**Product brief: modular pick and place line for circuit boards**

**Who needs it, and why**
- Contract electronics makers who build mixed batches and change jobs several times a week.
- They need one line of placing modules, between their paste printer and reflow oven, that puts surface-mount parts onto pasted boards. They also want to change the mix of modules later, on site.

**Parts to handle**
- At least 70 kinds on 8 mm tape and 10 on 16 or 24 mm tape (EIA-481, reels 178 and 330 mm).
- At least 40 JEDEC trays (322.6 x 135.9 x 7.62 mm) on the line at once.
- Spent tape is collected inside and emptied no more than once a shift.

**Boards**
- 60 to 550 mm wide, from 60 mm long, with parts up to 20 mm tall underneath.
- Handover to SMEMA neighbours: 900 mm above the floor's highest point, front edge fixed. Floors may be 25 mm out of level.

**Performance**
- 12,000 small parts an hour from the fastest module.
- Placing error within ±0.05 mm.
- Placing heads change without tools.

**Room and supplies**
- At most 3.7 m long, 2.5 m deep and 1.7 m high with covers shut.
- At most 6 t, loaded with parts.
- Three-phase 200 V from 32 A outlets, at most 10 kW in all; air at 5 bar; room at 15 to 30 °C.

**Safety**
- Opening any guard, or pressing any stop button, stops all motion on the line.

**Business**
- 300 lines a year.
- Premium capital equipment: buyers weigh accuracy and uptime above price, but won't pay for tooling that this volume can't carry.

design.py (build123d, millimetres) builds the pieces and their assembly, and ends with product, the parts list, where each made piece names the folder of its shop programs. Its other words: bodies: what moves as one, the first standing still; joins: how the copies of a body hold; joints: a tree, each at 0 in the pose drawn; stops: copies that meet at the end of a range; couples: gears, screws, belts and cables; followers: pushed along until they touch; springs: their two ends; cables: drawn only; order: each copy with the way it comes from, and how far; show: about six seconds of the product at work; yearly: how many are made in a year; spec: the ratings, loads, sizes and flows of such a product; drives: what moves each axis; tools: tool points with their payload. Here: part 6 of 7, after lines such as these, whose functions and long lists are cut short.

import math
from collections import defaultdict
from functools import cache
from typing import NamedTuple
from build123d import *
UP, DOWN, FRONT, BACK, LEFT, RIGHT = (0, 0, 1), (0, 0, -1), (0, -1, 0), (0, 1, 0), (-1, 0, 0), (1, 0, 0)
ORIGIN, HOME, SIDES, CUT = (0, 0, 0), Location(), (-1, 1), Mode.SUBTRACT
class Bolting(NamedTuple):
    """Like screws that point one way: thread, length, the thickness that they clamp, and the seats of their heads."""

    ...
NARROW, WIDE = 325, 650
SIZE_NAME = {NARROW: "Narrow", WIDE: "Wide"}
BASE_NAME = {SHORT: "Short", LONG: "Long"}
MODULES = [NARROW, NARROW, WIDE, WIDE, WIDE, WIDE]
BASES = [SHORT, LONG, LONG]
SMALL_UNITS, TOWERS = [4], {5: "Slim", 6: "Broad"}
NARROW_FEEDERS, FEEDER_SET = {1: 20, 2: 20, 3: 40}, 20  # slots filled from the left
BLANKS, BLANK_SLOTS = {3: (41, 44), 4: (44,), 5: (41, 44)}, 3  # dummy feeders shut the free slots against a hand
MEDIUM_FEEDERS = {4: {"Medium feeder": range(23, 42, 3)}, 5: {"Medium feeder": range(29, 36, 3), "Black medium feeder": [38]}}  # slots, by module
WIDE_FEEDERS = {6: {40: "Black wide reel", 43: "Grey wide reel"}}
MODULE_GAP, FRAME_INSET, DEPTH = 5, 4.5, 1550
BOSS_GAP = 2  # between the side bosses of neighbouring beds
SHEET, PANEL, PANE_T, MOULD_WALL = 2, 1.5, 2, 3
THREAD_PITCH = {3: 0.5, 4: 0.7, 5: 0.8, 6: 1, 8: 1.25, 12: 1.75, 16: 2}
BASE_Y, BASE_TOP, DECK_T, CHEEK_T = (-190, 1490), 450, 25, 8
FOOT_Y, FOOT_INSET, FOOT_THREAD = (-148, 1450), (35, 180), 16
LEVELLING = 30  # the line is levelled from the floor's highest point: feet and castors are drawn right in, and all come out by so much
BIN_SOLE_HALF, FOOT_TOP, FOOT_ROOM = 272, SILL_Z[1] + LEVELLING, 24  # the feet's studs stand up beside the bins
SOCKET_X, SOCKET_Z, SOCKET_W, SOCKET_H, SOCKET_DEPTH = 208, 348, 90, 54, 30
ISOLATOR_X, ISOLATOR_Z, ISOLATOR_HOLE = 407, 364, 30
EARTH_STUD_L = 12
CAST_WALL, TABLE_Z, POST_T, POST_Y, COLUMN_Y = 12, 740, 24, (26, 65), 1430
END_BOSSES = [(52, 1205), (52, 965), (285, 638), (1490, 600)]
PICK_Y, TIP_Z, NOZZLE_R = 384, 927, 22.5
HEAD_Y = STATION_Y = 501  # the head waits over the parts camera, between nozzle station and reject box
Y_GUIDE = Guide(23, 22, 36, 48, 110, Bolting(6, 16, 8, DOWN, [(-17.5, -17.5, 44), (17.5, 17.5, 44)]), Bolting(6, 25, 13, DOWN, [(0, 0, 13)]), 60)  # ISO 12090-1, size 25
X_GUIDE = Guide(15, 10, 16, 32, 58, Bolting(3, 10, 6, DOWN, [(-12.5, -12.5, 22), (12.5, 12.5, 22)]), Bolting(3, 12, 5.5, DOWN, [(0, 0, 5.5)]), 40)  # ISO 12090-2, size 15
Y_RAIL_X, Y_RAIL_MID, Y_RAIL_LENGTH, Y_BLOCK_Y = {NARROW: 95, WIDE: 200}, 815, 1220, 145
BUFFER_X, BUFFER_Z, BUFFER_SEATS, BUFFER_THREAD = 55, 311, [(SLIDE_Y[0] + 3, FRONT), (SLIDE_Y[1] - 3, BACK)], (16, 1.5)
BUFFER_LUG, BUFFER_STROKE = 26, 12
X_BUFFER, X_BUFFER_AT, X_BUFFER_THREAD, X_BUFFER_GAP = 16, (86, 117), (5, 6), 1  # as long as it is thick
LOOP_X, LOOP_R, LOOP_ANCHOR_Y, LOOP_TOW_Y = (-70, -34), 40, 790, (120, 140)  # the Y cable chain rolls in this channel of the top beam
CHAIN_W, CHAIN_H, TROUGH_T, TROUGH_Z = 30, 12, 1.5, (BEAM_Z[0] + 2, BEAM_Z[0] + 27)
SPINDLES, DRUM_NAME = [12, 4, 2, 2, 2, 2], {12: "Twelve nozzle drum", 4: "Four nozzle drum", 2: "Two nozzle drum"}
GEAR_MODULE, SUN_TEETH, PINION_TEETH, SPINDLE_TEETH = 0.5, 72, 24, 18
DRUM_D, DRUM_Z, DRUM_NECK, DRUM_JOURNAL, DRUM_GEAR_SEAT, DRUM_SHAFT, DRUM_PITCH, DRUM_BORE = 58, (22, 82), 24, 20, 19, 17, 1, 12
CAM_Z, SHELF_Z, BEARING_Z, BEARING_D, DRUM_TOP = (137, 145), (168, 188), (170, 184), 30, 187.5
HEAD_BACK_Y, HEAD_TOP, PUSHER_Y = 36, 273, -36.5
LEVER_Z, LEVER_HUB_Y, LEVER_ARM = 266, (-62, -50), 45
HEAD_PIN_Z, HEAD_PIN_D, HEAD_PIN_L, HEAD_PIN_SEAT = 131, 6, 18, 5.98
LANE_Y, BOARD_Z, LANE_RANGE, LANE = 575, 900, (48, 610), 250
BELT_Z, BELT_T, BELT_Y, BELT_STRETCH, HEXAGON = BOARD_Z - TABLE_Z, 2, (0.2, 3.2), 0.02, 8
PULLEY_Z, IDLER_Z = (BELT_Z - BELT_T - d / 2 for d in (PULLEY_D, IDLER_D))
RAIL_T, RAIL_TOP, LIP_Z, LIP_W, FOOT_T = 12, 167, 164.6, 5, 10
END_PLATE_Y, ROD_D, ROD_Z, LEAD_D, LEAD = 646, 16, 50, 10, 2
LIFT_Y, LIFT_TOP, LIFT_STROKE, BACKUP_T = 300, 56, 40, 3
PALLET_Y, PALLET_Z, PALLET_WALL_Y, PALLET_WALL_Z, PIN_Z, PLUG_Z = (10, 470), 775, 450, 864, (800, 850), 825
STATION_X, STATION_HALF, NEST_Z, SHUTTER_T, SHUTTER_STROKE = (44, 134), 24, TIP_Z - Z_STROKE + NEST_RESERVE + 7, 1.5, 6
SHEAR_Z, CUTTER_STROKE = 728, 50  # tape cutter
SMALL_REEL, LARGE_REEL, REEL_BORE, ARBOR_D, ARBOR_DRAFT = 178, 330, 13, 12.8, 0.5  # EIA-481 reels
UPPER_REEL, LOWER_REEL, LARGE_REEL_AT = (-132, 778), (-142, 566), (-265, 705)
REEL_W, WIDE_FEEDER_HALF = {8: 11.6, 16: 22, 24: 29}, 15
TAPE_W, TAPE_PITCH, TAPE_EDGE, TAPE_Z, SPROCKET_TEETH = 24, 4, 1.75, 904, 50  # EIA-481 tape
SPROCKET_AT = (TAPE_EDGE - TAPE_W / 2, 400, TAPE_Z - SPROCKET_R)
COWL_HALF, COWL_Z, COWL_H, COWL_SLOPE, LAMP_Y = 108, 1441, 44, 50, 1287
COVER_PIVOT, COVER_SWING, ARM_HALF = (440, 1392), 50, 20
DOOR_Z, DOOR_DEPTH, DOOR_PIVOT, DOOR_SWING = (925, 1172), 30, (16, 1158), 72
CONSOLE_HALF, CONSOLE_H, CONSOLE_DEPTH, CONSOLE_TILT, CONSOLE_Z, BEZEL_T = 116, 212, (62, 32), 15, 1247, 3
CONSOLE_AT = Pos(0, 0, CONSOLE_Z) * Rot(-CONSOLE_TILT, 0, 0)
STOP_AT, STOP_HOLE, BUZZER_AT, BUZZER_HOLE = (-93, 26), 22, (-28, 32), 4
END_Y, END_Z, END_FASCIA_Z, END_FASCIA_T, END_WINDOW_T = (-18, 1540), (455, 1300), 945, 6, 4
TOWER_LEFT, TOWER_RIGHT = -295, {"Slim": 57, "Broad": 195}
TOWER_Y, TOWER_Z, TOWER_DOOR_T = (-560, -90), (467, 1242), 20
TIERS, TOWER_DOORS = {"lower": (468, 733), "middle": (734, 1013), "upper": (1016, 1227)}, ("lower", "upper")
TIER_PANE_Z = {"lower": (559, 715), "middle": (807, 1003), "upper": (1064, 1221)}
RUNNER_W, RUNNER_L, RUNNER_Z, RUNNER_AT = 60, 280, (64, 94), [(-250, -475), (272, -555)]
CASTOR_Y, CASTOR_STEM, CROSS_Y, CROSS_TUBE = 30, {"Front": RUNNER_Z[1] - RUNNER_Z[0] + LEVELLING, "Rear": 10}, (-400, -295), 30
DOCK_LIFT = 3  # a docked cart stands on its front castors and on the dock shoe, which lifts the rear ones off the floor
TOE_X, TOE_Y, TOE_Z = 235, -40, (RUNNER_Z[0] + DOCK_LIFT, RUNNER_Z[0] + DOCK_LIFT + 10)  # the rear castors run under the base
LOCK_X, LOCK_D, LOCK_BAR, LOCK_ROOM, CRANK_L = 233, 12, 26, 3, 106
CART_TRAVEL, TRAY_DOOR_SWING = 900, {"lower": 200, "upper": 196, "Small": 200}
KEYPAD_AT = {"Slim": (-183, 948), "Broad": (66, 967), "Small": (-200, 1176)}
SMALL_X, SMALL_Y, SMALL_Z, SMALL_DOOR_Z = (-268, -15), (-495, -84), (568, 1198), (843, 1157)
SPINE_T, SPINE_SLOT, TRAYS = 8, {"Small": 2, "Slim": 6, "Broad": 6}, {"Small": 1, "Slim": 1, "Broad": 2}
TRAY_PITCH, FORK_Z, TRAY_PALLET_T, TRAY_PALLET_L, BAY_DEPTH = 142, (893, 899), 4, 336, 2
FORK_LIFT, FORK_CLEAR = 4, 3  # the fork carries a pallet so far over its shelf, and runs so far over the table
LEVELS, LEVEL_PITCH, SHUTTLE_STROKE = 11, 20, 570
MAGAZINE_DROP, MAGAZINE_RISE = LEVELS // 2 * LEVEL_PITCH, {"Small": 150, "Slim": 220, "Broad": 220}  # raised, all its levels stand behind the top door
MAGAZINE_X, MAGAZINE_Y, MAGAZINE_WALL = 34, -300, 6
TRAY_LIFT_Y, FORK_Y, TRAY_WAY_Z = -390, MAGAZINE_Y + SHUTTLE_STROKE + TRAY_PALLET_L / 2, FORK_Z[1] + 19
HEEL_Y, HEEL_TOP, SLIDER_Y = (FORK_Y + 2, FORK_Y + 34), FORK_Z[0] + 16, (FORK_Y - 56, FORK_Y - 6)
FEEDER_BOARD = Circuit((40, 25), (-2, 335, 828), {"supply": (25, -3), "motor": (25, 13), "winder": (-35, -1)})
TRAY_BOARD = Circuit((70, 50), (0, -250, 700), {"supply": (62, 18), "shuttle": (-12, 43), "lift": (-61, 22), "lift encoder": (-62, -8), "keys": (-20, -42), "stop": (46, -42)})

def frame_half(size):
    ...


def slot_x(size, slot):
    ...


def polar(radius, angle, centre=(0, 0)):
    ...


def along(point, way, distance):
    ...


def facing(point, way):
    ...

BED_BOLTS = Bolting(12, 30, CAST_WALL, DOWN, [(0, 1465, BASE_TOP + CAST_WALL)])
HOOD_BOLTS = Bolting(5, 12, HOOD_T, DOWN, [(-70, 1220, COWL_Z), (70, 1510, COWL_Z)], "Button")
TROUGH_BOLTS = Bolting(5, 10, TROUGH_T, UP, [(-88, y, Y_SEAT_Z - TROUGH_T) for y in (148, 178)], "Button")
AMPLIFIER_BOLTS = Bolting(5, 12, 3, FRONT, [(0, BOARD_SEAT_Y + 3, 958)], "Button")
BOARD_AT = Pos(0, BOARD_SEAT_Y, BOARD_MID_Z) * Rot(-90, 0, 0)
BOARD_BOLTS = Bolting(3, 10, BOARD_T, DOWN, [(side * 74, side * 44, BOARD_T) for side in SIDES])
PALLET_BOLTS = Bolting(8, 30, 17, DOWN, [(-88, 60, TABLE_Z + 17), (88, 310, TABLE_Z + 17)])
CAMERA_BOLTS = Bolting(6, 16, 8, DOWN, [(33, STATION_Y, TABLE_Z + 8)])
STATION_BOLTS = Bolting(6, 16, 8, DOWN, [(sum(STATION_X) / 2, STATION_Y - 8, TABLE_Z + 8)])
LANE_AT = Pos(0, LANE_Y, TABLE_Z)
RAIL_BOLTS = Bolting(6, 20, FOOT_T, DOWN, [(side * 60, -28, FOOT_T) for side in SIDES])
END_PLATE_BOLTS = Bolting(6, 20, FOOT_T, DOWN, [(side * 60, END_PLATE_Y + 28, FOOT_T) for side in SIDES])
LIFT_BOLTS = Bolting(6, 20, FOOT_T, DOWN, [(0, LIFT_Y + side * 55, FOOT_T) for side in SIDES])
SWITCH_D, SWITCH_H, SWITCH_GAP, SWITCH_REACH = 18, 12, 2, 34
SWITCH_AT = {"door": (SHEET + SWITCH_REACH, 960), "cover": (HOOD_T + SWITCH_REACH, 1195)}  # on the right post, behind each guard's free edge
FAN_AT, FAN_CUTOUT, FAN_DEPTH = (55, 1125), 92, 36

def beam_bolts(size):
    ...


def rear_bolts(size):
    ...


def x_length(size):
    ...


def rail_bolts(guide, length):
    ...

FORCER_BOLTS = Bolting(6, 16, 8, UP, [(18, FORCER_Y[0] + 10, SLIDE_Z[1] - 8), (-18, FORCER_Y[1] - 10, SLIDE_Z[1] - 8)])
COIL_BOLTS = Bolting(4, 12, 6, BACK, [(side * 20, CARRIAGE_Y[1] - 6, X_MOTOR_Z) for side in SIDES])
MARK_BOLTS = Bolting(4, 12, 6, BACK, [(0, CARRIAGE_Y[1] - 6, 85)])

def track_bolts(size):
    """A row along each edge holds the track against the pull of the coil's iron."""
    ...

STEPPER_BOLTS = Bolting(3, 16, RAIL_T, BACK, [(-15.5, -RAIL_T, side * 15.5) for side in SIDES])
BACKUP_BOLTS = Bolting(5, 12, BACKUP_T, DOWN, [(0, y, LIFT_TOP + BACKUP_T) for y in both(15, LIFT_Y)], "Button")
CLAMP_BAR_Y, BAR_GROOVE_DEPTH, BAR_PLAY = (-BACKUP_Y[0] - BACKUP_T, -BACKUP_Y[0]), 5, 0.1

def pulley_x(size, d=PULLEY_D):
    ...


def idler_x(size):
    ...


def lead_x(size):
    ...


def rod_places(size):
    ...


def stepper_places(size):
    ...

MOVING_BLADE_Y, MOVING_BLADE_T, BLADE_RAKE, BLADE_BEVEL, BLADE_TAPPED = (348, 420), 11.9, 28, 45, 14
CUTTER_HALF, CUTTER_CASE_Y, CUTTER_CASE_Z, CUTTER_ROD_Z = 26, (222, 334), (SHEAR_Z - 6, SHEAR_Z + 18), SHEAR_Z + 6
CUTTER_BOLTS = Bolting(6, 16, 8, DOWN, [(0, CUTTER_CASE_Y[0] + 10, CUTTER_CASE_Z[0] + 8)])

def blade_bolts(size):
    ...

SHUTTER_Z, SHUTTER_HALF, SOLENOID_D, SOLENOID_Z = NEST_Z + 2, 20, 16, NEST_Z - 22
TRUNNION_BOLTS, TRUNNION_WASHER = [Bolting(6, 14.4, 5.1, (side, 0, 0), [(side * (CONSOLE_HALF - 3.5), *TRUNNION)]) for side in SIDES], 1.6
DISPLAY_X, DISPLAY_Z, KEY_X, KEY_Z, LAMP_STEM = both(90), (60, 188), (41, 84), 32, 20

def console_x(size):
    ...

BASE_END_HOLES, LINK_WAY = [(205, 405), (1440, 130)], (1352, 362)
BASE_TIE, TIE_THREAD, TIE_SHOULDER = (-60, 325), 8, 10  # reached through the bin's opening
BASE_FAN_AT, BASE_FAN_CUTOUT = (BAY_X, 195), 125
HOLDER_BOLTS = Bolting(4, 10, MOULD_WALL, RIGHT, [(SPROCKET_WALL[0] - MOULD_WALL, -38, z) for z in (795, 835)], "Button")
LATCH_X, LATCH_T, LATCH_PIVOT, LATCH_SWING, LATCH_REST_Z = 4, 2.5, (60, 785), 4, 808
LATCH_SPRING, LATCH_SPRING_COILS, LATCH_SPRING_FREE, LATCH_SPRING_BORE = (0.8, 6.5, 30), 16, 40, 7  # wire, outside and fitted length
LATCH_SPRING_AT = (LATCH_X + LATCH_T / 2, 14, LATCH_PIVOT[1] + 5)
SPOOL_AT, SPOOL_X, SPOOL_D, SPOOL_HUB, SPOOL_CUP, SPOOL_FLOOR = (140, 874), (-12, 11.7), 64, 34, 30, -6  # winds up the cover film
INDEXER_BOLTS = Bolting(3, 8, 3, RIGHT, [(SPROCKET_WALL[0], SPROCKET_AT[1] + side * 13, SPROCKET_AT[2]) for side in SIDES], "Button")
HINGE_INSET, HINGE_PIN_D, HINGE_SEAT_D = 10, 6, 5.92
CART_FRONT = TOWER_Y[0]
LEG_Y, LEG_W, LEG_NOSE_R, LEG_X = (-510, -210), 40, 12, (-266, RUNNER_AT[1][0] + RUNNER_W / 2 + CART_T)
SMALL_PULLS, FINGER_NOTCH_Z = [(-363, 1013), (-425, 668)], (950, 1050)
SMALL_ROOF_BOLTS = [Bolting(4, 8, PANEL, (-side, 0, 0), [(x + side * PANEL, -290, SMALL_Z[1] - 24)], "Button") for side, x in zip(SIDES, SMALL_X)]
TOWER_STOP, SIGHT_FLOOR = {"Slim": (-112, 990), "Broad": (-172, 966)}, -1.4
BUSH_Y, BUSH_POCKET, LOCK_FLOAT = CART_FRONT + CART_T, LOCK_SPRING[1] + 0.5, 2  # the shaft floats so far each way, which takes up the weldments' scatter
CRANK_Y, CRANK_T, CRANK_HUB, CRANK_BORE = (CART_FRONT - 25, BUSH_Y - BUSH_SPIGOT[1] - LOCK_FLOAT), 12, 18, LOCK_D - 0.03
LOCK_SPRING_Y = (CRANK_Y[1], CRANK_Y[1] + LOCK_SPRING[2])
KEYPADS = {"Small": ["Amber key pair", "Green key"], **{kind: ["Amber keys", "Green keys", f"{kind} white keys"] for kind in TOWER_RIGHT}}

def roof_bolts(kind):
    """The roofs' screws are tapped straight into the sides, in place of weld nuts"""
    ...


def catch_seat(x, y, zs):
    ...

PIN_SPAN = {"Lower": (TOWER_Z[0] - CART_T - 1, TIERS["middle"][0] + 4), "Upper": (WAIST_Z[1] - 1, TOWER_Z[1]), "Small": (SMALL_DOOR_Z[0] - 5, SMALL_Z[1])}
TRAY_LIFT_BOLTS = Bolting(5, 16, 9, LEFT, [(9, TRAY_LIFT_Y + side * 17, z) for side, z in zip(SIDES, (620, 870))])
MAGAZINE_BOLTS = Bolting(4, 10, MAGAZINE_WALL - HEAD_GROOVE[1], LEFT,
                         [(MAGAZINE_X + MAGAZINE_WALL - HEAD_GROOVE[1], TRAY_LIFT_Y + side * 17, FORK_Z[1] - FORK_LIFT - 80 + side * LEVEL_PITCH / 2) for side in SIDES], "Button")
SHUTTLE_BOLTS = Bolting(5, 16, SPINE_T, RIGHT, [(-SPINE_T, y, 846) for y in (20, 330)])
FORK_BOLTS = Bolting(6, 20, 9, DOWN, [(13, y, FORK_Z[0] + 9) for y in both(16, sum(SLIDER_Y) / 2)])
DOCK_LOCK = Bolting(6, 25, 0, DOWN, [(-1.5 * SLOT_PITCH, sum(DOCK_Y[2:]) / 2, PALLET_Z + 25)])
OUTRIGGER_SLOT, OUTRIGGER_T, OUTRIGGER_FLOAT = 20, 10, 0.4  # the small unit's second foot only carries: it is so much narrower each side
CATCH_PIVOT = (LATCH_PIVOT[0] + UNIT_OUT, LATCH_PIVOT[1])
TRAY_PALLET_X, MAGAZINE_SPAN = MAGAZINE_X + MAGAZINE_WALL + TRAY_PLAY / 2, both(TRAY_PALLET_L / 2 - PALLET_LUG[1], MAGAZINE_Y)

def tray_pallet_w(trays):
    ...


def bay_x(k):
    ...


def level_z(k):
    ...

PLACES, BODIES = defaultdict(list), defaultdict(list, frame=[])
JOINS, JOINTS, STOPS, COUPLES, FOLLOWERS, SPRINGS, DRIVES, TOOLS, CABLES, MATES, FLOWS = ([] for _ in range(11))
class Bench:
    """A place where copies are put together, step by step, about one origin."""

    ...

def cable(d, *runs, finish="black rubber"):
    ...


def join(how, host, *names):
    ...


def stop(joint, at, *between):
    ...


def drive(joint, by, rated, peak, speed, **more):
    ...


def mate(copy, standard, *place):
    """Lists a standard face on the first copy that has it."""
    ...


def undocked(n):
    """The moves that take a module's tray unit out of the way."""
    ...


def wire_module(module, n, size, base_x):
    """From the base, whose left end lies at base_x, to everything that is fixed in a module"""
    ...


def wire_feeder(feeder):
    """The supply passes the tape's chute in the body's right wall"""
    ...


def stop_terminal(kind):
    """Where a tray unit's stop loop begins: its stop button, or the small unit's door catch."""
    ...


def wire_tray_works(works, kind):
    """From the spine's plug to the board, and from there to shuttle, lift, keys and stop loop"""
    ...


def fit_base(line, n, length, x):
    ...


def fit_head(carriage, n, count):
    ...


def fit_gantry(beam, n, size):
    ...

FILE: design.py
def fit_conveyor(module, n, size):
    name, x = SIZE_NAME[size], pulley_x(size)
    lane = module.aside(LANE_AT)
    belt_at, width_at = stepper_places(size)
    width = lane.joint(f"width {n}", "slide", (0, LANE, ROD_Z), BACK, [w - LANE for w in LANE_RANGE])
    lead = lane.about(width_at).joint(f"width screw {n}", "hinge", ORIGIN, BACK)
    belts = lane.about(belt_at).joint(f"belts {n}", "hinge", ORIGIN, BACK)
    rear_pulley = lane.joint(f"rear pulley {n}", "hinge", (x, LANE, PULLEY_Z), BACK, on=width)
    rear = lane.aside(body=width)
    rails, pulleys = [], []
    for bench, rail, y, way, turn in ((lane, "fixed", 0, BACK, belts), (rear, "moving", LANE, FRONT, rear_pulley)):
        rails.append(bench.put(f"{name} {rail} rail", at=Pos(0, y, 0)))
        pulleys.append(bench.put("Belt pulley", RIGHT, 70, Plane((x, y, PULLEY_Z), RIGHT, way).location, turn))
        idle = bench.joint(f"{rail} idler {n}", "hinge", (idler_x(size), y, IDLER_Z), BACK)
        _, wheel = bench.put_unit("Idler stud", "Idler wheel", idle, way, 30, facing((idler_x(size), y, IDLER_Z), way))
        loop = bench.put(f"{name} belt", at=Pos(0, y + way[1] * sum(BELT_Y) / 2, 0), in_place="wound")
        COUPLES.append({"follows": idle, "drive": turn, "between": [wheel, pulleys[-1]], "belt": loop})
    lane.put("Board sensor", FRONT, 40)
    nut = rear.put("Width nut", BACK, 40, Pos(lead_x(size), LANE, ROD_Z))
    pinch = rear.joint(f"clamp bar {n}", "slide", (0, LANE + sum(CLAMP_BAR_Y) / 2, ROD_Z), UP, [0, LIFT_STROKE])
    bar = rear.put(f"{name} clamp bar", DOWN, 120, Pos(0, LANE, 0), pinch)
    rods = lane.put_all("Guide rod", BACK, 30, [Pos(rx, 0, rz) for rx, rz in rod_places(size)])
    join("press", rails[0], *rods)
    lane.mount(f"rear rail {n}", rear, BACK, 450)
    join("press", lane.put(f"{name} end plate", BACK, 40), *rods)
    screw = lane.put_unit("Width motor case", "Width screw", lead, BACK, 720, width_at)
    spindle = lane.aside(belt_at)
    motor = spindle.put_unit("Belt motor case", "Belt motor shaft", belts)
    shaft = spindle.put("Belt shaft", FRONT, 40, Pos(0, -END_PLATE_Y - RAIL_T, 0), belts)
    join("press", motor[1], shaft)
    lane.mount(f"belt drive {n}", spindle, BACK, 720)
    lane.screw(STEPPER_BOLTS.at(belt_at, width_at))
    COUPLES.append({"follows": lead, "drive": width, "ratio": -360 / LEAD, "between": [screw[1], nut], "unit": True})
    COUPLES.append({"follows": rear_pulley, "drive": belts, "ratio": 1, "between": [pulleys[1], shaft]})
    drive(width, screw, 200, 350, 40)
    drive(belts, motor, 0.5, 0.65, 850)
    table = module.about(LANE_AT)
    clamp = table.joint(f"clamp {n}", "slide", (0, LIFT_Y, 0), UP, [0, LIFT_STROKE])
    drive(clamp, table.put_unit("Clamp cylinder case", "Clamp cylinder rod", clamp, UP, 500), 245, 245, 100)
    table.screw(LIFT_BOLTS)
    plate = table.put(f"{name} backup table", UP, 500, body=clamp)
    table.screw(BACKUP_BOLTS, body=clamp)
    FOLLOWERS.append({"joint": pinch, "between": [bar, plate], "toward": -1})
    cleared = {f"board {m}": sum(MODULES) for m in range(n, len(MODULES) + 1)}
    support = table.joint(f"support {n}", "slide", (0, LANE / 2, LIFT_TOP), UP, [0, 40], on=clamp, loose=True, after=cleared)  # it is set anew for each width of board
    table.put("Board support", UP, 500, Pos(0, LANE / 2, 0), support)
    module.mount(f"conveyor {n}", lane, UP, 500)
    table.screw(RAIL_BOLTS, END_PLATE_BOLTS)
    ride = table.joint(f"board {n}", "slide", (0, LANE / 2, BELT_Z), RIGHT, [0, sum(MODULES)], loose=True, after={f"board {m + 1}": sum(MODULES) for m in range(n, len(MODULES))})
    table.put("Work board", LEFT, size, body=ride)


def fit_covers(module, frame, roof, n, size):
    name = SIZE_NAME[size]
    post = frame_half(size) - POST_T
    module.put_all("Door switch", LEFT, 30, [facing((post, *at), LEFT) for at in SWITCH_AT.values()])
    target = {guard: Pos(post - SWITCH_H - SWITCH_GAP, y - SWITCH_REACH, z) for guard, (y, z) in SWITCH_AT.items()}
    swing = module.joint(f"door {n}", "hinge", (0, *DOOR_PIVOT), LEFT, [0, DOOR_SWING], holds_by="hand", after=undocked(n))
    flap = module.aside(body=swing)
    leaf = flap.put(f"{name} door")
    join("glue", leaf, *[flap.put(f"{name} door {piece}", FRONT, 30) for piece in ("pane", "trim", "pull")])  # bonding tape; the pull is also screwed from behind
    join("glue", leaf, flap.put("Switch actuator", BACK, 60, target["door"]))  # bonded, so that it can't be taken off to cheat the switch
    module.mount(f"front door {n}", flap, FRONT, 80)
    for side in SIDES:
        module.put("Door pivot", (side, 0, 0), 30, facing((side * frame_half(size), *DOOR_PIVOT), (side, 0, 0)))
    for end in (0, DOOR_SWING):
        stop(swing, end, leaf, frame)

    lid = module.aside(body=f"cover {n}")
    cover, arm = lid.put(f"{name} top cover"), lid.put("Cover arm", DOWN, 250)
    join("glue", cover, arm)  # arm and yoke are bonded and screwed; the screws are left out
    join("glue", cover, lid.put("Switch actuator", BACK, 60, target["cover"]))
    join("glue", cover, lid.put("Grip pocket", at=Pos(console_x(size), 0, 0), path=[(0, 60, 0), (0, 0, -100)]))  # solvent-bonded by its flange
    panel = lid.aside(Pos(console_x(size), 0, 0))
    face, out = panel.about(CONSOLE_AT), (0, *polar(1, 180 - CONSOLE_TILT))
    join("glue", cover, panel.put("Yoke"))
    shell = face.put("Console shell", FRONT, 150)
    for bolts in TRUNNION_BOLTS:
        panel.put("Trunnion screw", at=facing(bolts.seats[0], -Vector(bolts.way)), path=[along(ORIGIN, bolts.way, -28), (0, -80, 0)])
    bezel, screen = face.put("Console bezel", out, 30), face.put("Touch screen", out, 40)
    join("glue", bezel, shell, screen)
    join("glue", screen, face.put("Green key pair", out, 20, Pos(KEY_X[0], -1.5, KEY_Z)))
    join("clamp", bezel, face.put("Stop button", out, 50, facing((STOP_AT[0], 0, STOP_AT[1]), FRONT)))
    lid.mount(f"console {n}", panel, (0, -1, 0.4), 150)
    module.mount(f"top cover {n}", lid, UP, 320)
    hinge = module.put_unit("Torque hinge barrel", "Torque hinge shaft", lid.body, RIGHT, size / 2 + 20)
    join("press", roof, hinge[0])
    join("press", arm, hinge[1])
    module.joint(lid.body, "hinge", (0, *COVER_PIVOT), LEFT, [0, COVER_SWING], holds_by=hinge)

    canopy = module.aside()
    shell = canopy.put(f"{name} hood")
    for side, piece in zip(SIDES, ("Left skylight", "Right skylight")):
        join("glue", shell, canopy.put(piece, UP, 150, Pos(side * console_x(size), 0, 0)))
    lamp, lens = canopy.put_unit("Signal lamp", "Signal lamp lens", None, UP, 40, Pos(0, LAMP_Y, COWL_Z))
    join("glue", lamp, shell, lens)
    module.mount(f"hood {n}", canopy, (0, 1, 1), 300)
    module.screw(HOOD_BOLTS)
    for end in (0, COVER_SWING):
        stop(lid.body, end, arm, roof)


def fit_cutter(module, n, size):
    name = SIZE_NAME[size]
    stroke = module.joint(f"cutter {n}", "slide", (0, MOVING_BLADE_Y[0], CUTTER_ROD_Z), BACK, [0, CUTTER_STROKE])
    module.put(f"{name} fixed blade", UP, 520)
    knife = module.aside()
    drive(stroke, knife.put_unit("Cutter cylinder case", "Cutter cylinder rod", stroke), 400, 400, 250)
    knife.put(f"{name} moving blade", BACK, 30, body=stroke)
    module.mount(f"tape cutter {n}", knife, UP, 520)
    module.screw(blade_bolts(size), CUTTER_BOLTS)


def fit_station(module, n):
    station = module.aside()
    slide = station.joint(f"shutter {n}", "slide", (STATION_X[1], STATION_Y, SOLENOID_Z), RIGHT, [0, SHUTTER_STROKE])
    station.put("Nozzle station")
    drive(slide, station.put_unit("Shutter solenoid case", "Shutter solenoid rod", slide, RIGHT, 50), 4, 8, 100)
    station.put("Shutter", RIGHT, 100, body=slide)
    module.mount(f"nozzle station {n}", station, UP, 500)
    module.screw(STATION_BOLTS, then=[(0, -60, 0), (0, 0, 500)])


def fit_module(line, n, size, x):
    module, name = line.aside(Pos(x, 0, 0)), SIZE_NAME[size]
    frame = module.put(f"{name} bed")
    fit_station(module, n)
    fit_cutter(module, n, size)
    bank = module.aside()
    pallet = bank.put(f"{name} feeder pallet")
    join("press", pallet, bank.put(f"{name} socket strip", BACK, 30))
    module.mount(f"feeder bank {n}", bank, UP, 500)
    module.step([module.copy("Parts camera"), box := module.copy("Reject box")], UP, 500)
    join("rests", frame, box)
    module.screw(PALLET_BOLTS, CAMERA_BOLTS)
    fit_conveyor(module, n, size)
    beam = module.aside()
    roof = beam.put(f"{name} top beam")
    x_axis = fit_gantry(beam, n, size)
    module.mount(f"gantry {n}", beam, UP, 350)
    module.screw(beam_bolts(size))
    fit_head(module.about(Pos(0, HEAD_Y, TIP_Z), x_axis), n, SPINDLES[n - 1])
    module.step([module.copy("Servo amplifier"), module.copy("Module board", BOARD_AT)], BACK, 150)
    module.screw(AMPLIFIER_BOLTS, BOARD_BOLTS.at(BOARD_AT))
    fit_covers(module, frame, roof, n, size)
    wire_module(module, n, size, max(left for k in range(len(BASES)) if (left := sum(BASES[:k])) < x) - x)
    line.mount(f"module {n}", module, UP, 1100)
    seated = line.about(Pos(x, 0, 0))
    seated.screw(BED_BOLTS, then=[(0, 0, 130), (0, 200, 0)])
    cover = seated.put(f"{name} rear cover", UP, 1100)
    seated.screw(rear_bolts(size))
    join("clamp", cover, seated.put("Filter fan", BACK, 100, Pos(FAN_AT[0], DEPTH + PANEL, FAN_AT[1])))  # by its own spring clips
    return seated, pallet


def fit_narrow_feeders(module, pallet, size, count):
    join("clamp", pallet, *module.put_all("Feeder set", FRONT, 700, [Pos(slot_x(size, k), 0, 0) for k in range(0, count, FEEDER_SET)]))  # by each feeder's own lever


def fit_wide_feeder(module, pallet, slot, spool):
    at, k = Pos(slot_x(WIDE, slot), 0, 0), len(PLACES["Sprocket"]) + 1
    feeder = module.aside(at, module.about(at).joint(f"feeder {k}", "slide", (0, 0, PALLET_Z), FRONT, [0, 500], comes_out=True, after={f"latch {k}": LATCH_SWING}))
    turn = feeder.joint(f"tape {k}", "hinge", SPROCKET_AT, LEFT)
    lift = feeder.joint(f"latch {k}", "hinge", (LATCH_X, *LATCH_PIVOT), LEFT, [0, LATCH_SWING])
    body, holder = feeder.put("Feeder body"), feeder.put("Reel holder", LEFT, 60)
    motor = feeder.put_unit("Indexer case", "Indexer shaft", turn, RIGHT, 50)
    feeder.screw(HOLDER_BOLTS, INDEXER_BOLTS)
    join("glue", motor[1], feeder.put("Sprocket", LEFT, 30, Plane(SPROCKET_AT, BACK, RIGHT).location, turn))  # retaining compound; the flat drives
    join("press", body, feeder.put("Pallet connector", BACK, 30))
    join("clamp", body, feeder.put("Tape cover", UP, 60))
    wind, hub = feeder.joint(f"film {k}", "hinge", (0, *SPOOL_AT), RIGHT), Plane((0, *SPOOL_AT), BACK, RIGHT).location
    winder = feeder.put_unit("Film winder case", "Film winder shaft", wind, LEFT, 50, hub)
    join("press", body, winder[0])
    join("press", winder[1], feeder.put("Film spool", LEFT, 40, hub, wind))
    drive(wind, winder, 0.05, 0.06, 300)
    feeder.put("Feeder board", RIGHT, 40, FEEDER_BOARD.place)
    feeder.screw(FEEDER_BOARD.bolts.at(FEEDER_BOARD.place))
    wire_feeder(feeder)
    coil = feeder.put("Latch spring", DOWN, 60, Pos(LATCH_SPRING_AT))
    SPRINGS.append({"copy": coil, "from": [feeder.body, feeder.point(*along(LATCH_SPRING_AT, UP, LATCH_SPRING[2]))], "to": [lift, feeder.point(*LATCH_SPRING_AT)]})
    drive(turn, motor, 0.3, 0.5, 400)
    module.mount(feeder.body, feeder, FRONT, 1100)
    seated = module.about(at, feeder.body)
    latch = seated.put("Feeder latch", at=Pos(LATCH_X + 0.1, 0, 0), body=lift, path=[(12, 0, 0), (0, 0, 5), (0, -900, 0)])
    seated.put("Door pivot", at=facing((LATCH_X, *LATCH_PIVOT), RIGHT), path=[(12.5, 0, 0), (0, -52, 3), (0, -30, 30), (0, -900, 0)])
    ridge = Pos(-WIDE_FEEDER_HALF, LARGE_REEL_AT[0], LARGE_REEL_AT[1] + ARBOR_D / 2) * Rot(0, ARBOR_DRAFT, 0)
    join("snap", holder, seated.put(spool, RIGHT, 34, ridge * facing((REEL_W[TAPE_W] / 2 + 2, 0, -REEL_BORE / 2), RIGHT)))
    stop(feeder.body, 0, body, pallet)
    for end in (0, LATCH_SWING):
        stop(lift, end, latch, body)
    mate(body, "tape track 24")
    mate(holder, "reel arbor")


def spine_x(kind):
    return slot_x(WIDE, SPINE_SLOT[kind]) + SPINE_T / 2


def weld_spine(unit, kind, stand):
    works = unit.about(Pos(spine_x(kind), 0, 0))
    web = works.put("Small unit spine" if kind == "Small" else "Tower spine", UP, 500)
    join("weld", web, stand, works.put(f"{TRAY_KINDS[TRAYS[kind] - 1]} tray table", UP, 400))
    return web


def fit_tray_works(unit, n, kind, web):
    """Board, lift, shuttle and magazine, on the spine of a welded and coated case."""
    works, trays, name = unit.about(Pos(spine_x(kind), 0, 0)), TRAYS[kind], TRAY_KINDS[TRAYS[kind] - 1]
    wire_tray_works(works, kind)
    join("press", web, works.put("Pallet connector", BACK, 30, Pos(-SPINE_T / 2, 0, 0)))
    works.put("Tray board", at=TRAY_BOARD.place, path=[(20, 0, 0), (0, 0, 600)])
    works.screw(TRAY_BOARD.bolts.at(TRAY_BOARD.place), then=[(0, 0, 600)])
    shuttle = works.joint(f"shuttle {n}", "slide", (15, sum(SLIDER_Y) / 2, FORK_Z[0]), FRONT, [0, SHUTTLE_STROKE])
    lift = works.joint(f"tray lift {n}", "slide", (24, TRAY_LIFT_Y, 800), UP, [-MAGAZINE_DROP, MAGAZINE_RISE[kind]])
    drive(lift, works.put_unit("Tray lift case", "Tray lift slider", lift, UP, 700), 400, 900, 200, brake=True)
    drive(shuttle, works.put_unit("Shuttle case", "Shuttle slider", shuttle, BACK, 740), 60, 120, 600)
    works.screw(TRAY_LIFT_BOLTS, then=[(20, 0, 0), (0, 0, 700)])
    works.screw(SHUTTLE_BOLTS, then=[(-200, 0, 0)])
    fork = works.put(f"{name} shuttle fork", UP, 50, body=shuttle)
    works.screw(FORK_BOLTS, body=shuttle)
    store = works.aside(body=lift)
    rack, spare = store.put(f"{name} magazine"), store.put(f"{name} tray pallet", at=Pos(0, MAGAZINE_Y, level_z(2)), path=[(0, 0, FORK_LIFT), (0, -350, 0)])  # two of its eleven pallets are drawn
    works.mount(f"magazine {n}", store, UP, 500)
    works.screw(MAGAZINE_BOLTS, body=lift)
    TOOLS.append({"on": rack, "at": works.point(TRAY_PALLET_X + tray_pallet_w(trays) / 2, MAGAZINE_Y, level_z(0)), "payload_kg": 7 * trays})
    join("rests", rack, spare)
    mate(spare, "tray bay")
    drawn = Pos(0, MAGAZINE_Y + SHUTTLE_STROKE, FORK_Z[1])
    plate = works.put(f"{name} tray pallet", UP, 50, drawn, shuttle)
    join("rests", fork, plate)
    join("rests", plate, *works.put_all("JEDEC tray", UP, 50, [drawn * Pos(bay_x(k), 0, TRAY_PALLET_T - BAY_DEPTH) for k in range(trays)], shuttle))
    return web


def hang_door(unit, name, swing, piece, pane, pane_at, hinge, seat):
    kind, (x, y, z) = piece.split()[0], seat
    catch, (to_x, _, to_z) = unit.put("Door catch", FRONT, 60, facing(seat, FRONT)), stop_terminal(kind)
    if kind != "Small":
        cable(3, unit.run(9, (x, y + 14, z), (x, y + 26, z), (x, y + 26, to_z), (to_x, y + 26, to_z), stop_terminal(kind)))
    leaf = unit.aside(body=unit.joint(name, "hinge", (*hinge, 0), DOWN, [0, swing], holds_by="hand"))  # the catch's magnet keeps it shut
    panel = leaf.put(piece)
    glass = leaf.put(pane, FRONT, 20, pane_at)
    join("glue", panel, glass)
    if kind == "Broad":
        join("glue", glass, leaf.put("Flush pull", FRONT, 40, pane_at))
    unit.mount(name, leaf, FRONT, 60)
    stop(name, 0, panel, catch)

def fit_keys(unit, kind, panel, face, then=()):
    x, z = KEYPAD_AT[kind]
    join("glue", panel, *unit.step([unit.copy(name, Pos(x, face + PANEL, z)) for name in KEYPADS[kind]], path=[(0, 30, 0), *then]))


def fit_small_unit(module, pallet, n):
    """It hangs on two PTFE-coated T-feet, one on each side of its weight. A latch keeps it in, and by hand it comes out only as far as its catch.

    It is taken right off on a lift table under its flat sole, or by slings in the four upper holes of its sides."""
    freed = {f"unit latch {n}": LATCH_SWING, f"unit catch {n}": LATCH_SWING}
    unit = module.aside(body=module.joint(f"tray unit {n}", "slide", (0, 0, PALLET_Z), FRONT, [0, CART_TRAVEL], comes_out=True, after=freed))
    wrap = unit.put("Small unit wrap")
    left, right = unit.put("Small unit left side", LEFT, 30, Pos(SMALL_X[0], 0, 0)), unit.put("Small unit right side", RIGHT, 30, Pos(SMALL_X[1] - SHEET, 0, 0))
    join("weld", wrap, left, right)
    web = weld_spine(unit, "Small", wrap)
    outrigger = unit.put("Small unit outrigger", UP, 700, Pos(slot_x(WIDE, OUTRIGGER_SLOT), 0, 0))
    join("weld", wrap, outrigger)
    tunnel = unit.put("Small tray tunnel", BACK, 600)
    join("weld", tunnel, left, right)
    join("weld", unit.put("Small unit tie", DOWN, 250), web, outrigger)
    fit_tray_works(unit, n, "Small", web)
    join("glue", right, *unit.put_all("Carrying grip", RIGHT, 40, [Pos(SMALL_X[1], *at) for at in SMALL_PULLS]))
    roof = unit.aside()
    fit_keys(roof, "Small", roof.put("Small unit roof"), SMALL_Y[0])
    unit.mount(f"keypad {n}", roof, UP, 320)
    unit.screw(*SMALL_ROOF_BOLTS)
    hinge, seat = (SMALL_X[0] + HINGE_INSET, SMALL_Y[0] + HINGE_INSET), catch_seat(SMALL_X[1], SMALL_Y[0] + TOWER_DOOR_T, SMALL_DOOR_Z)
    hang_door(unit, f"tray door {n}", TRAY_DOOR_SWING["Small"], "Small unit door", "Small unit pane", Pos(0, SMALL_Y[0], 0), hinge, seat)
    join("press", wrap, unit.put("Small hinge pin", UP, 380, Pos(*hinge, PIN_SPAN["Small"][0])))
    module.mount(f"tray unit {n}", unit, FRONT, 900)
    stop(unit.body, 0, web, pallet)
    face, way_out = spine_x("Small") - SPINE_T, [(0, 0, 170), (300, 0, 0), (0, 0, -130), (0, -900, 0)]
    lift = unit.joint(f"unit latch {n}", "hinge", (face, *LATCH_PIVOT), LEFT, [0, LATCH_SWING])
    latch = module.put("Small unit latch", at=Pos(face - 0.1, 0, 0), body=lift, path=[(0, 52, 52), (0, 110, 0), *way_out])
    module.put("Door pivot", at=facing((face, *LATCH_PIVOT), LEFT), body=unit.body, path=[(-12, 0, 0), (0, 110, 0), *way_out])
    for end in (0, LATCH_SWING):
        stop(lift, end, latch, tunnel)
    lift = unit.joint(f"unit catch {n}", "hinge", (face, *CATCH_PIVOT), LEFT, [0, LATCH_SWING])
    catch = module.put("Small unit catch", at=Pos(face - 0.1, 0, 0), body=lift, path=way_out)
    module.put("Door pivot", at=facing((face, *CATCH_PIVOT), LEFT), body=unit.body, path=[(-12, 0, 0), *way_out])
    for end in (0, LATCH_SWING):
        stop(lift, end, catch, pallet)


def fit_tower(module, pallet, n, kind):
    cart = module.aside(body=module.joint(f"cart {n}", "slide", (0, 0, PALLET_Z), FRONT, [0, CART_TRAVEL], comes_out=True, after={f"lock {n}": 90}))
    right, hinge, face = TOWER_RIGHT[kind], (TOWER_LEFT + HINGE_INSET, TOWER_Y[0] + HINGE_INSET), TOWER_Y[0]
    top = cart.put("Cart deck")
    legs = cart.step([cart.copy(f"{hand} cart leg", Pos(x, 0, 0)) for hand, x in zip(("Left", "Right"), LEG_X)], DOWN, 400)
    tubes = cart.put_all("Cart cross tube", DOWN, 60, [Pos(0, y, 0) for y in CROSS_Y])
    runners = cart.put_all("Cart runner", DOWN, 40, [Pos(*at, 0) for at in RUNNER_AT])
    bush = cart.put("Lock bush", BACK, 500, facing((LOCK_X, BUSH_Y, SOCKET_Z), BACK))
    join("weld", top, *legs, bush, cart.put("Cart skirt", FRONT, 120))
    for leg, runner in zip(legs, runners):
        join("weld", runner, leg, *tubes)
    web = weld_spine(cart, kind, top)
    sides = cart.put("Tower left side", LEFT, 150), cart.put("Tower right side", UP, 800, Pos(right, 0, 0))
    back = cart.put(f"{kind} tower back", BACK, 600)
    join("weld", back, cart.put(f"{kind} tray tunnel", BACK, 600))
    panel = cart.put(f"{kind} keypad panel", FRONT, 60)
    for side in sides:
        join("weld", side, top, back, panel)
    toes = cart.put("Cart toe plate", DOWN, 40)
    for end, (x, y, z) in [*[("Front", (x, y + CASTOR_Y, 0)) for x, y in RUNNER_AT], *[("Rear", (side * TOE_X, TOE_Y, DOCK_LIFT)) for side in SIDES]]:
        cart.put_unit(f"{end} castor fork", f"{end} castor wheel", None, DOWN, 70, Pos(x, y, z), facing((x, y - 15, z + 25), RIGHT))
    # The front castors are screwed out as far as the base's feet and locked, from 19 on with the nut under the runner; the rear ones then take washers and a longer stem
    for (x, y), out in zip(RUNNER_AT, ((80, 0, 0), (0, -80, 0))):
        cart.put("Castor nut", at=Pos(x, y + CASTOR_Y, RUNNER_Z[1]), path=[(0, 0, LEVELLING + 5), out])
    tub = cart.put("Cart bin", FRONT, 400)
    for tube in tubes:
        join("weld", tube, toes)
        join("rests", tube, tub)
    fit_tray_works(cart, n, kind, web)
    join("glue", sides[1], *cart.put_all("Rub pad", RIGHT, 30, [Pos(right, -440, 802), Pos(right, -495, 568)]))
    inward = math.copysign(30, (TOWER_LEFT + right) / 2 - KEYPAD_AT[kind][0])
    fit_keys(cart, kind, panel, face, then=[(inward, 0, 0), (0, 0, 400)])
    pad = cart.put(f"{kind} keypad pane", FRONT, 30, Pos(0, face, 0))
    join("glue", panel, pad)
    join("clamp", panel, cart.put("Stop button", FRONT, 60, facing((TOWER_STOP[kind][0], face - 2, TOWER_STOP[kind][1]), FRONT)))
    for tier in TOWER_DOORS:
        seat = catch_seat(right, face + TOWER_DOOR_T, TIERS[tier])
        hang_door(cart, f"{tier} tray door {n}", TRAY_DOOR_SWING[tier], f"{kind} {tier} door", f"{kind} tower pane", Pos(0, face, TIER_PANE_Z[tier][0]), hinge, seat)
    join("press", top, cart.put("Lower hinge pin", DOWN, 300, Pos(*hinge, PIN_SPAN["Lower"][0])))
    cart.put(f"{kind} tower roof", UP, 60)
    cart.screw(roof_bolts(kind))
    join("press", sides[0], cart.put("Upper hinge pin", UP, 260, Pos(*hinge, PIN_SPAN["Upper"][0])))
    slot = module.about(Pos(slot_x(WIDE, SPINE_SLOT[kind]), 0, 0))
    slot.put("Dock shoe", FRONT, 700)
    slot.screw(DOCK_LOCK, then=[(0, -700, 0)])
    lock = module.about(Plane((LOCK_X, 0, SOCKET_Z), RIGHT, BACK).location, f"lock {n}")
    key = lock.put("Lock shaft", FRONT, 100, turn={"at": lock.point(*ORIGIN), "axis": FRONT, "angle": 90})
    module.mount(f"tray tower {n}", cart, FRONT, 1100)
    coil = lock.put("Lock spring", FRONT, 60, Pos(0, 0, LOCK_SPRING_Y[0]), cart.body)
    SPRINGS.append({"copy": coil, "from": [cart.body, lock.point(0, 0, LOCK_SPRING_Y[1])], "to": [lock.body, lock.point(0, 0, LOCK_SPRING_Y[0])]})
    crank = lock.put("Lock crank", FRONT, 50)
    join("press", key, crank)
    cart.joint(lock.body, "hinge", (LOCK_X, CART_FRONT, SOCKET_Z), FRONT, holds_by=[coil, crank])
    lock.put("Crank grip", FRONT, 30, facing((0, CRANK_L, CRANK_Y[0]), DOWN))
    stop(cart.body, 0, web, pallet)


def fit_end(line, side, x):
    base, out, hand = line.about(Pos(x, 0, 0)), (side, 0, 0), "Left" if side < 0 else "Right"
    end = base.about(Pos(-side * BOSS_GAP / 2, 0, 0))
    bolts = lambda places: Bolting(5, 12, SHEET, (-side, 0, 0), [(side * SHEET, y, z) for y, z in places], "Button")
    _, wall = end.step([base.copy(f"{hand} base end"), end.copy(f"{hand} end wall")], out, 60)
    base.screw(bolts(BASE_END_HOLES))
    end.screw(bolts(END_BOSSES))
    face = side * (SHEET + END_FASCIA_T)
    panel = end.put("End fascia", out, 30, Pos(face - side * END_FASCIA_T / 2, 0, 0))
    join("glue", wall, panel, end.put("End window", out, 30, Pos(side * (SHEET + END_WINDOW_T / 2), 0, 0)))
    join("glue", panel, end.put("End trim", out, 30, Pos(face + side * PANE_T / 2, 0, 0)))
    if side > 0:
        holster = end.put("Holster", out, 30, Pos(face, 0, 0))
        join("glue", panel, holster)
        join("rests", holster, end.put("Code scanner", BACK, 200, Pos(face, 0, 0)))


def fit_line():
    line = Bench()
    for n, length in enumerate(BASES, 1):
        fit_base(line, n, length, sum(BASES[:n - 1]))
    seated = [fit_module(line, n, size, sum(MODULES[:n]) - size / 2) for n, size in enumerate(MODULES, 1)]
    for n, (size, (module, pallet)) in enumerate(zip(MODULES, seated), 1):
        if n in TOWERS:
            fit_tower(module, pallet, n, TOWERS[n])
        elif n in SMALL_UNITS:
            fit_small_unit(module, pallet, n)
        else:
            fit_narrow_feeders(module, pallet, size, NARROW_FEEDERS[n])
        for piece, slots in (MEDIUM_FEEDERS.get(n, {}) | ({"Dummy feeder": BLANKS[n]} if n in BLANKS else {})).items():
            join("clamp", pallet, *module.put_all(piece, FRONT, 1100, [Pos(slot_x(size, slot), 0, 0) for slot in slots]))
        for slot, spool in WIDE_FEEDERS.get(n, {}).items():
            fit_wide_feeder(module, pallet, slot, spool)
    for side, x in zip(SIDES, (0, sum(MODULES))):
        fit_end(line, side, x)
    return line.steps


def copies(piece, shape):
    return [place * shape for place in PLACES[piece]]


def tapped(*boltings):
    """A bought piece's tapped holes."""
    return [{"male": False, "d": b.d, "pitch": THREAD_PITCH[b.d], "from": along(s, b.way, b.grip), "to": along(s, b.way, b.length + b.d / 2)} for b in boltings for s in b.seats]


def stud(d, start, end, pitch=None):
    return [{"male": True, "d": d, "pitch": pitch or THREAD_PITCH[d], "from": start, "to": end}]


def screwed(bolts):
    """The threads of the screws that a bought part comes with."""
    return [thread for seat in bolts.seats for thread in stud(bolts.d, along(seat, bolts.way, bolts.grip), along(seat, bolts.way, bolts.length))]


def socket(d, start, end, pitch=None):
    return [{**stud(d, start, end, pitch)[0], "male": False}]


def bought(what, finish, material, grams, **more):
    return {"bought": what, "finish": finish, "material": material, "grams": grams, **more}


# ---------------------------------------------------------------- materials and finishes
PLATE, STEEL_SHEET, IRON = "mild steel S235", "steel DC01", "cast iron GJL-300"
ALU, PROFILE, ALU_SHEET, CAST_ALU = "aluminium 6061-T6", "aluminium 6063-T6", "aluminium 5052-H32", "aluminium A356"
WHITE, LIGHT_GREY, FRAME_GREY, MID_GREY, SLATE, DARK_GREY, CHARCOAL = (f"{colour} paint" for colour in ("#f4f4f4", "#d4d5d7", "#bdbec0", "#a4a5a8", "#76777a", "#5a5b5e", "#333335"))
WHITE_PLASTIC, HOOD_GREY, SMOKED, FEEDER_GREY, DARK_PANE, BLACK, BLUE = (f"{colour} plastic" for colour in ("#f4f4f4", "#939498", "#88898c", "#5c5c5f", "#363638", "#1a1a1b", "#45598a"))
STEEL, BRIGHT, RUBBER = "steel", "aluminium", "black rubber"
RED, GREEN, AMBER, BUFF = (f"{colour} plastic" for colour in ("#e0202a", "#55a82e", "#c8683a", "#b8a484"))


def pair(name, kinds=("Narrow", "Wide")):
    return [f"{kind} {name}" for kind in kinds]


def made(names, material, finish, **more):
    return {name: {"folder": name.lower().replace(" ", "_"), "material": material, "finish": finish, **more} for name in names}


def bought_unit(what, **parts):
    """The fixed and the moving part of one bought unit."""
    return {name.replace("_", " "): bought(what, *part[:3], **({"threads": part[3]} if part[3:] else {})) for name, part in parts.items()}


HANDS, LENGTHS, TOWER_KINDS, TRAY_KINDS = ("Left", "Right"), BASE_NAME.values(), TOWER_RIGHT, ("Single", "Double")
MADE = {
    **made([*pair("bed"), *pair("top beam")], IRON, FRAME_GREY),
    **made(pair("rear cover"), STEEL_SHEET, LIGHT_GREY),
    **made(["Module board", "Feeder board", "Tray board"], "FR4", "#1f6b3a plastic"),
    **made([*pair("Y slide"), *pair("feeder pallet"), "Head frame"], CAST_ALU, BRIGHT),
    **made(["Carriage", "Drum band", "Cover arm"], ALU, BRIGHT),
    **made(["Nozzle station", *pair("fixed rail"), *pair("moving rail"), *pair("end plate")], PROFILE, BRIGHT),
    **made(pair("backup table"), STEEL_SHEET, "zinc steel"),
    **made([*pair("fixed blade"), *pair("moving blade"), "Cam plate"], "tool steel O1", STEEL),
    **made(["Shutter", *pair("clamp bar")], "stainless steel 304", STEEL),
    **made(["Distributor", "Manifold"], "brass C360", "brass"),
    **made(DRUM_NAME.values(), "aluminium 7075-T6", BRIGHT),
    **made(["Spindle"], "stainless steel 420", STEEL),
    **made(["Spindle spring"], "stainless steel 304", STEEL),
    **made(["Sun gear"], "bronze CuSn12", "bronze"),
    **made(["Index gear", "Pusher"], "alloy steel 42CrMo4", "blackened steel"),
    **made(["Belt shaft"], "stainless steel 303", STEEL),
    **made(["Belt pulley", "Film spool", "Dock shoe"], "acetal (POM)", BLACK),
    **made([*pair("hood"), *pair("top cover"), "Grip pocket"], "ABS", HOOD_GREY),
    **made(pair("skylight", HANDS), "PC", SMOKED),
    **made(pair("door"), ALU_SHEET, MID_GREY),
    **made(pair("door pane"), "PC", BLACK),
    **made(pair("door trim"), "ABS", BLUE),
    **made(pair("door pull"), PROFILE, WHITE),
    **made(["Yoke"], CAST_ALU, WHITE),
    **made(["Console shell", "Console bezel"], "ABS", WHITE_PLASTIC),
    **made([*pair("deck", LENGTHS), *pair("sill", LENGTHS), *pair("cheek", HANDS), "Middle cheek", "Bin floor", "Equipment shelf", "Mains conduit"], PLATE, FRAME_GREY),
    **made(pair("fascia", LENGTHS), STEEL_SHEET, WHITE),
    **made([*pair("base back", LENGTHS), *pair("base end", HANDS)], STEEL_SHEET, MID_GREY),
    **made(["Waste bin"], ALU_SHEET, CHARCOAL),
    **made(["Dock socket"], "PA6-GF30", BLACK),
    **made(pair("end wall", HANDS), STEEL_SHEET, LIGHT_GREY),
    **made(["End fascia"], "ABS", "#dcdddf plastic"),
    **made(["End window"], "PC", SMOKED),
    **made(["End trim"], "ABS", BLUE),
    **made(["Holster"], "ABS", WHITE_PLASTIC),
    **made(["Feeder body"], ALU, CHARCOAL),
    **made(["Reel holder"], "PA6-GF30", HOOD_GREY),
    **made(["Feeder latch", "Small unit latch", "Small unit catch"], STEEL_SHEET, "blackened steel"),
    **made(["Latch spring", "Lock spring"], "stainless steel 304", STEEL),
    **made(["Tape cover"], "stainless steel 304", STEEL, flexible=True),
    **made(["Sprocket"], "stainless steel 420", STEEL),
    **made(["Cart deck", "Cart skirt"], STEEL_SHEET, WHITE),
    **made([*pair("cart leg", HANDS), "Cart toe plate", "Cart runner", "Cart cross tube", "Lock bush"], PLATE, SLATE),
    **made(["Cart bin"], "PP", DARK_PANE),
    **made(["Lock shaft"], "steel C45", STEEL),
    **made(["Lock crank"], PLATE, CHARCOAL),
    **made(["Tower left side", "Tower right side", *pair("tower back", TOWER_KINDS), "Small unit left side", "Small unit right side", *pair("tray tunnel", TRAYS)], STEEL_SHEET, LIGHT_GREY),
    **made(pair("tower roof", TOWER_KINDS), STEEL_SHEET, DARK_GREY),
    **made(["Small unit roof"], STEEL_SHEET, SLATE),
    **made([*pair("lower door", TOWER_KINDS), *pair("keypad panel", TOWER_KINDS), "Small unit wrap", "Small unit door"], STEEL_SHEET, WHITE),
    **made(pair("upper door", TOWER_KINDS), STEEL_SHEET, MID_GREY),
    **made([*pair("tower pane", TOWER_KINDS), *pair("keypad pane", TOWER_KINDS), "Small unit pane"], "PC", DARK_PANE),
    **made(["Rub pad"], "PC", BUFF),
    **made(["Tower spine", "Small unit spine", "Small unit outrigger", "Small unit tie", *pair("tray table", TRAY_KINDS)], PLATE, FRAME_GREY),
    **made([*pair("magazine", TRAY_KINDS), *pair("tray pallet", TRAY_KINDS), *pair("shuttle fork", TRAY_KINDS)], ALU, BRIGHT),
}
ORDER = fit_line()
SCREW_STANDARD = {"Cap": "ISO4762", "Button": "ISO7380"}
BOUGHT = {
    **{name: {"bought": f"{SCREW_STANDARD[name.split()[0]]} {name.split()[2]}"} for name in PLACES if name.split()[0] in SCREW_STANDARD},
    "Top hat rail": bought("top-hat rail 35 x 7.5, EN 60715, bare", STEEL, "steel DC01", 200),
    "Breaker": bought("circuit breaker, three poles, 230 V 20 A, with rail clip", WHITE_PLASTIC, "PA6", 360),
    "Contactor": bought("safety contactor 230 V 25 A, coil 24 V, with rail clip", FEEDER_GREY, "PA6", 420),
    "Safety relay": bought("two-channel safety relay 24 V with a safe link to its neighbours and contacts delayed by 0.3 s, with rail clip", "#e2c21c plastic", "PA6", 200),
    "Power supply": bought("power supply 200 V to 24 V 20 A, with rail clip", BRIGHT, "aluminium", 1300),
    "Drive supply": bought("power supply 200 V to 24 V 20 A, with rail clip", BRIGHT, "aluminium", 1300),
    "Dump valve": bought("monitored 3/2 safety exhaust valve G1/4 with soft start, 24 V 3 W, with rail clip", BRIGHT, "aluminium", 420),
    "Line computer": bought("fanless vision computer 24 V 30 W, six Ethernet ports, with rail clip", BRIGHT, "aluminium", 1500),
    "Terminal block": bought("terminal block set 230 V 32 A, with earth terminals and rail clip", HOOD_GREY, "PA6", 150),
    "Filter regulator": bought("air filter regulator G1/4, 10 bar, with rail clip", BRIGHT, "aluminium", 350),
    **bought_unit("dry piston vacuum pump 200 V 400 W, 160 l/min, with thermal overload switch, intake filter and anti-vibration mount",
                  Vacuum_pump=(BRIGHT, "aluminium", 7500), Pump_mount=(RUBBER, "rubber NR", 290)),
    "Base fan": bought(f"clip-in exhaust fan 24 V 12 W, 170 m3/h, cut-out {BASE_FAN_CUTOUT}", HOOD_GREY, "ABS", 340),
    "Air inlet": bought("bulkhead air coupling for a hole of 40, with its panel clamp", FEEDER_GREY, "PA6", 40),
    "Isolator box": bought("insulating rear enclosure IP54 for a panel isolator, with screwed lid and clamping gland for conduit 32", HOOD_GREY, "PC", 130),
    "Earth stud": bought(f"weld-on earth stud M5 x {EARTH_STUD_L} with ring lug, toothed lock washer and nut", "zinc steel", "steel", 4),
    "Blanking plug": bought(f"blanking plug for a hole of {ISOLATOR_HOLE}, with its panel clamp", BLACK, "PA6", 12),
    "Cable bush": bought("cable bush for a bore of 29, with rounded mouth, its flange 36 trimmed on one side", BLACK, "PA6", 3),
    "Supply socket": bought("mains inlet socket 40, three poles and earth, 230 V 32 A, with an air coupling and its panel clamp", FEEDER_GREY, "PA6", 90),
    "Isolator": bought("rotary isolator, three poles, 230 V 32 A, with its panel clamp", BLACK, "PA6", 270),
    "Levelling foot": bought("levelling foot M16 x 130, pad 40, with lock nut", "zinc steel", "steel", 325, threads=stud(FOOT_THREAD, (0, 0, 24), (0, 0, FOOT_TOP))),
    "Base tie": bought("shoulder screw 10 x 8, M8", "blackened steel", "steel", 20, threads=stud(TIE_THREAD, (0, 0, 0.2 - CHEEK_T), (0, 0, -CHEEK_T - 13))),
    "Servo amplifier": bought("five-axis servo amplifier 200 V 1.2 kW with safe stop 1, safe torque off and dynamic brake", BRIGHT, "aluminium", 3800),
    "Parts camera": bought("Ethernet parts camera 24 V 6 W with lens, LED dome and two dowel pins", BLACK, "aluminium", 450),
    "Mark camera": bought("Ethernet mark camera 24 V 3 W with lens, LED ring and two dowel pins", BLACK, "aluminium", 130, threads=tapped(MARK_BOLTS)),
    "Reject box": bought("antistatic parts box 65 x 44 x 145", BLACK, "PP", 60),
    "Work board": bought("circuit board 240 x 250 x 1.6, the work", "#1f6b3a plastic", "FR4", 180, prop=True),
    **bought_unit(f"ball guide size 25 x {Y_RAIL_LENGTH} with wipers, grease nipple, magnetic scale and mounting set",
                  Y_rail=(STEEL, "steel", 4050, screwed(rail_bolts(Y_GUIDE, Y_RAIL_LENGTH))), Y_block=(STEEL, "steel", 700, tapped(Y_GUIDE.block_bolts))),
    **bought_unit("tubular linear motor 35, 200 V, 104 N", Y_magnet_shaft=(STEEL, "stainless steel", 10000), Y_forcer=(BLACK, "aluminium", 1500, tapped(FORCER_BOLTS))),
    "Buffer": bought(f"hydraulic shock absorber M16 x 1.5, stroke {BUFFER_STROKE}, 35 J, with lock nut", "blackened steel", "steel", 90, threads=stud(BUFFER_THREAD[0], ORIGIN, (0, 0, -63), BUFFER_THREAD[1])),
    "X buffer": bought("polyurethane buffer 16 x 16, 90 Shore A, with stud M5", RUBBER, "rubber PU", 5, threads=stud(X_BUFFER_THREAD[0], ORIGIN, (0, 0, -X_BUFFER_THREAD[1]))),
    "Chain trough": bought(f"drag chain set {CHAIN_W} x {CHAIN_H}, radius {LOOP_R}: Y and X chain with end links and strain reliefs, and the guide trough with its screws", "zinc steel", "steel", 1350,
                           threads=screwed(TROUGH_BOLTS)),
    **bought_unit("ball guide size 15 with wipers, magnetic scale and mounting set", X_block=(STEEL, "steel", 92, tapped(X_GUIDE.block_bolts)),
                  Narrow_X_rail=(STEEL, "steel", 328, screwed(rail_bolts(X_GUIDE, x_length(NARROW)))), Wide_X_rail=(STEEL, "steel", 676, screwed(rail_bolts(X_GUIDE, x_length(WIDE))))),
    **bought_unit("flat linear motor 200 V, 60 N, with its track's mounting set", X_coil=(BLACK, "aluminium", 380, tapped(COIL_BOLTS)),
                  Narrow_X_magnet_track=(STEEL, "steel", 965, screwed(track_bolts(NARROW))), Wide_X_magnet_track=(STEEL, "steel", 1980, screwed(track_bolts(WIDE)))),
    "Head lever": bought(f"ratcheting clamp lever M6 x 20, arm {LEVER_ARM}, with extended shank", BLACK, "steel", 105, threads=stud(6, (0, HEAD_BACK_Y, LEVER_Z), (0, HEAD_BACK_Y + 20, LEVER_Z))),
    **bought_unit("matched pair of angular ball bearings 71903, back to back, preloaded, 17 x 30 x 14", Drum_bearing_outer=(STEEL, "steel", 24), Drum_bearing_inner=(STEEL, "steel", 12)),
    "Drum nut": bought("self-locking ring nut M17 x 1, 23 x 3.5", STEEL, "steel", 5, threads=socket(DRUM_SHAFT, (0, 0, BEARING_Z[1]), (0, 0, DRUM_TOP), DRUM_PITCH)),
    "Pinion": bought(f"split, spring-loaded anti-backlash pinion, module {GEAR_MODULE}, {PINION_TEETH} teeth", "blackened steel", "steel", 6),
    "Spindle gear": bought(f"split, spring-loaded anti-backlash pinion, module {GEAR_MODULE}, {SPINDLE_TEETH} teeth", "blackened steel", "steel", 2),
    "Head pin": bought(f"hardened dowel pin ISO 8734, {HEAD_PIN_D} m6 x {HEAD_PIN_L}", STEEL, "steel", 4),
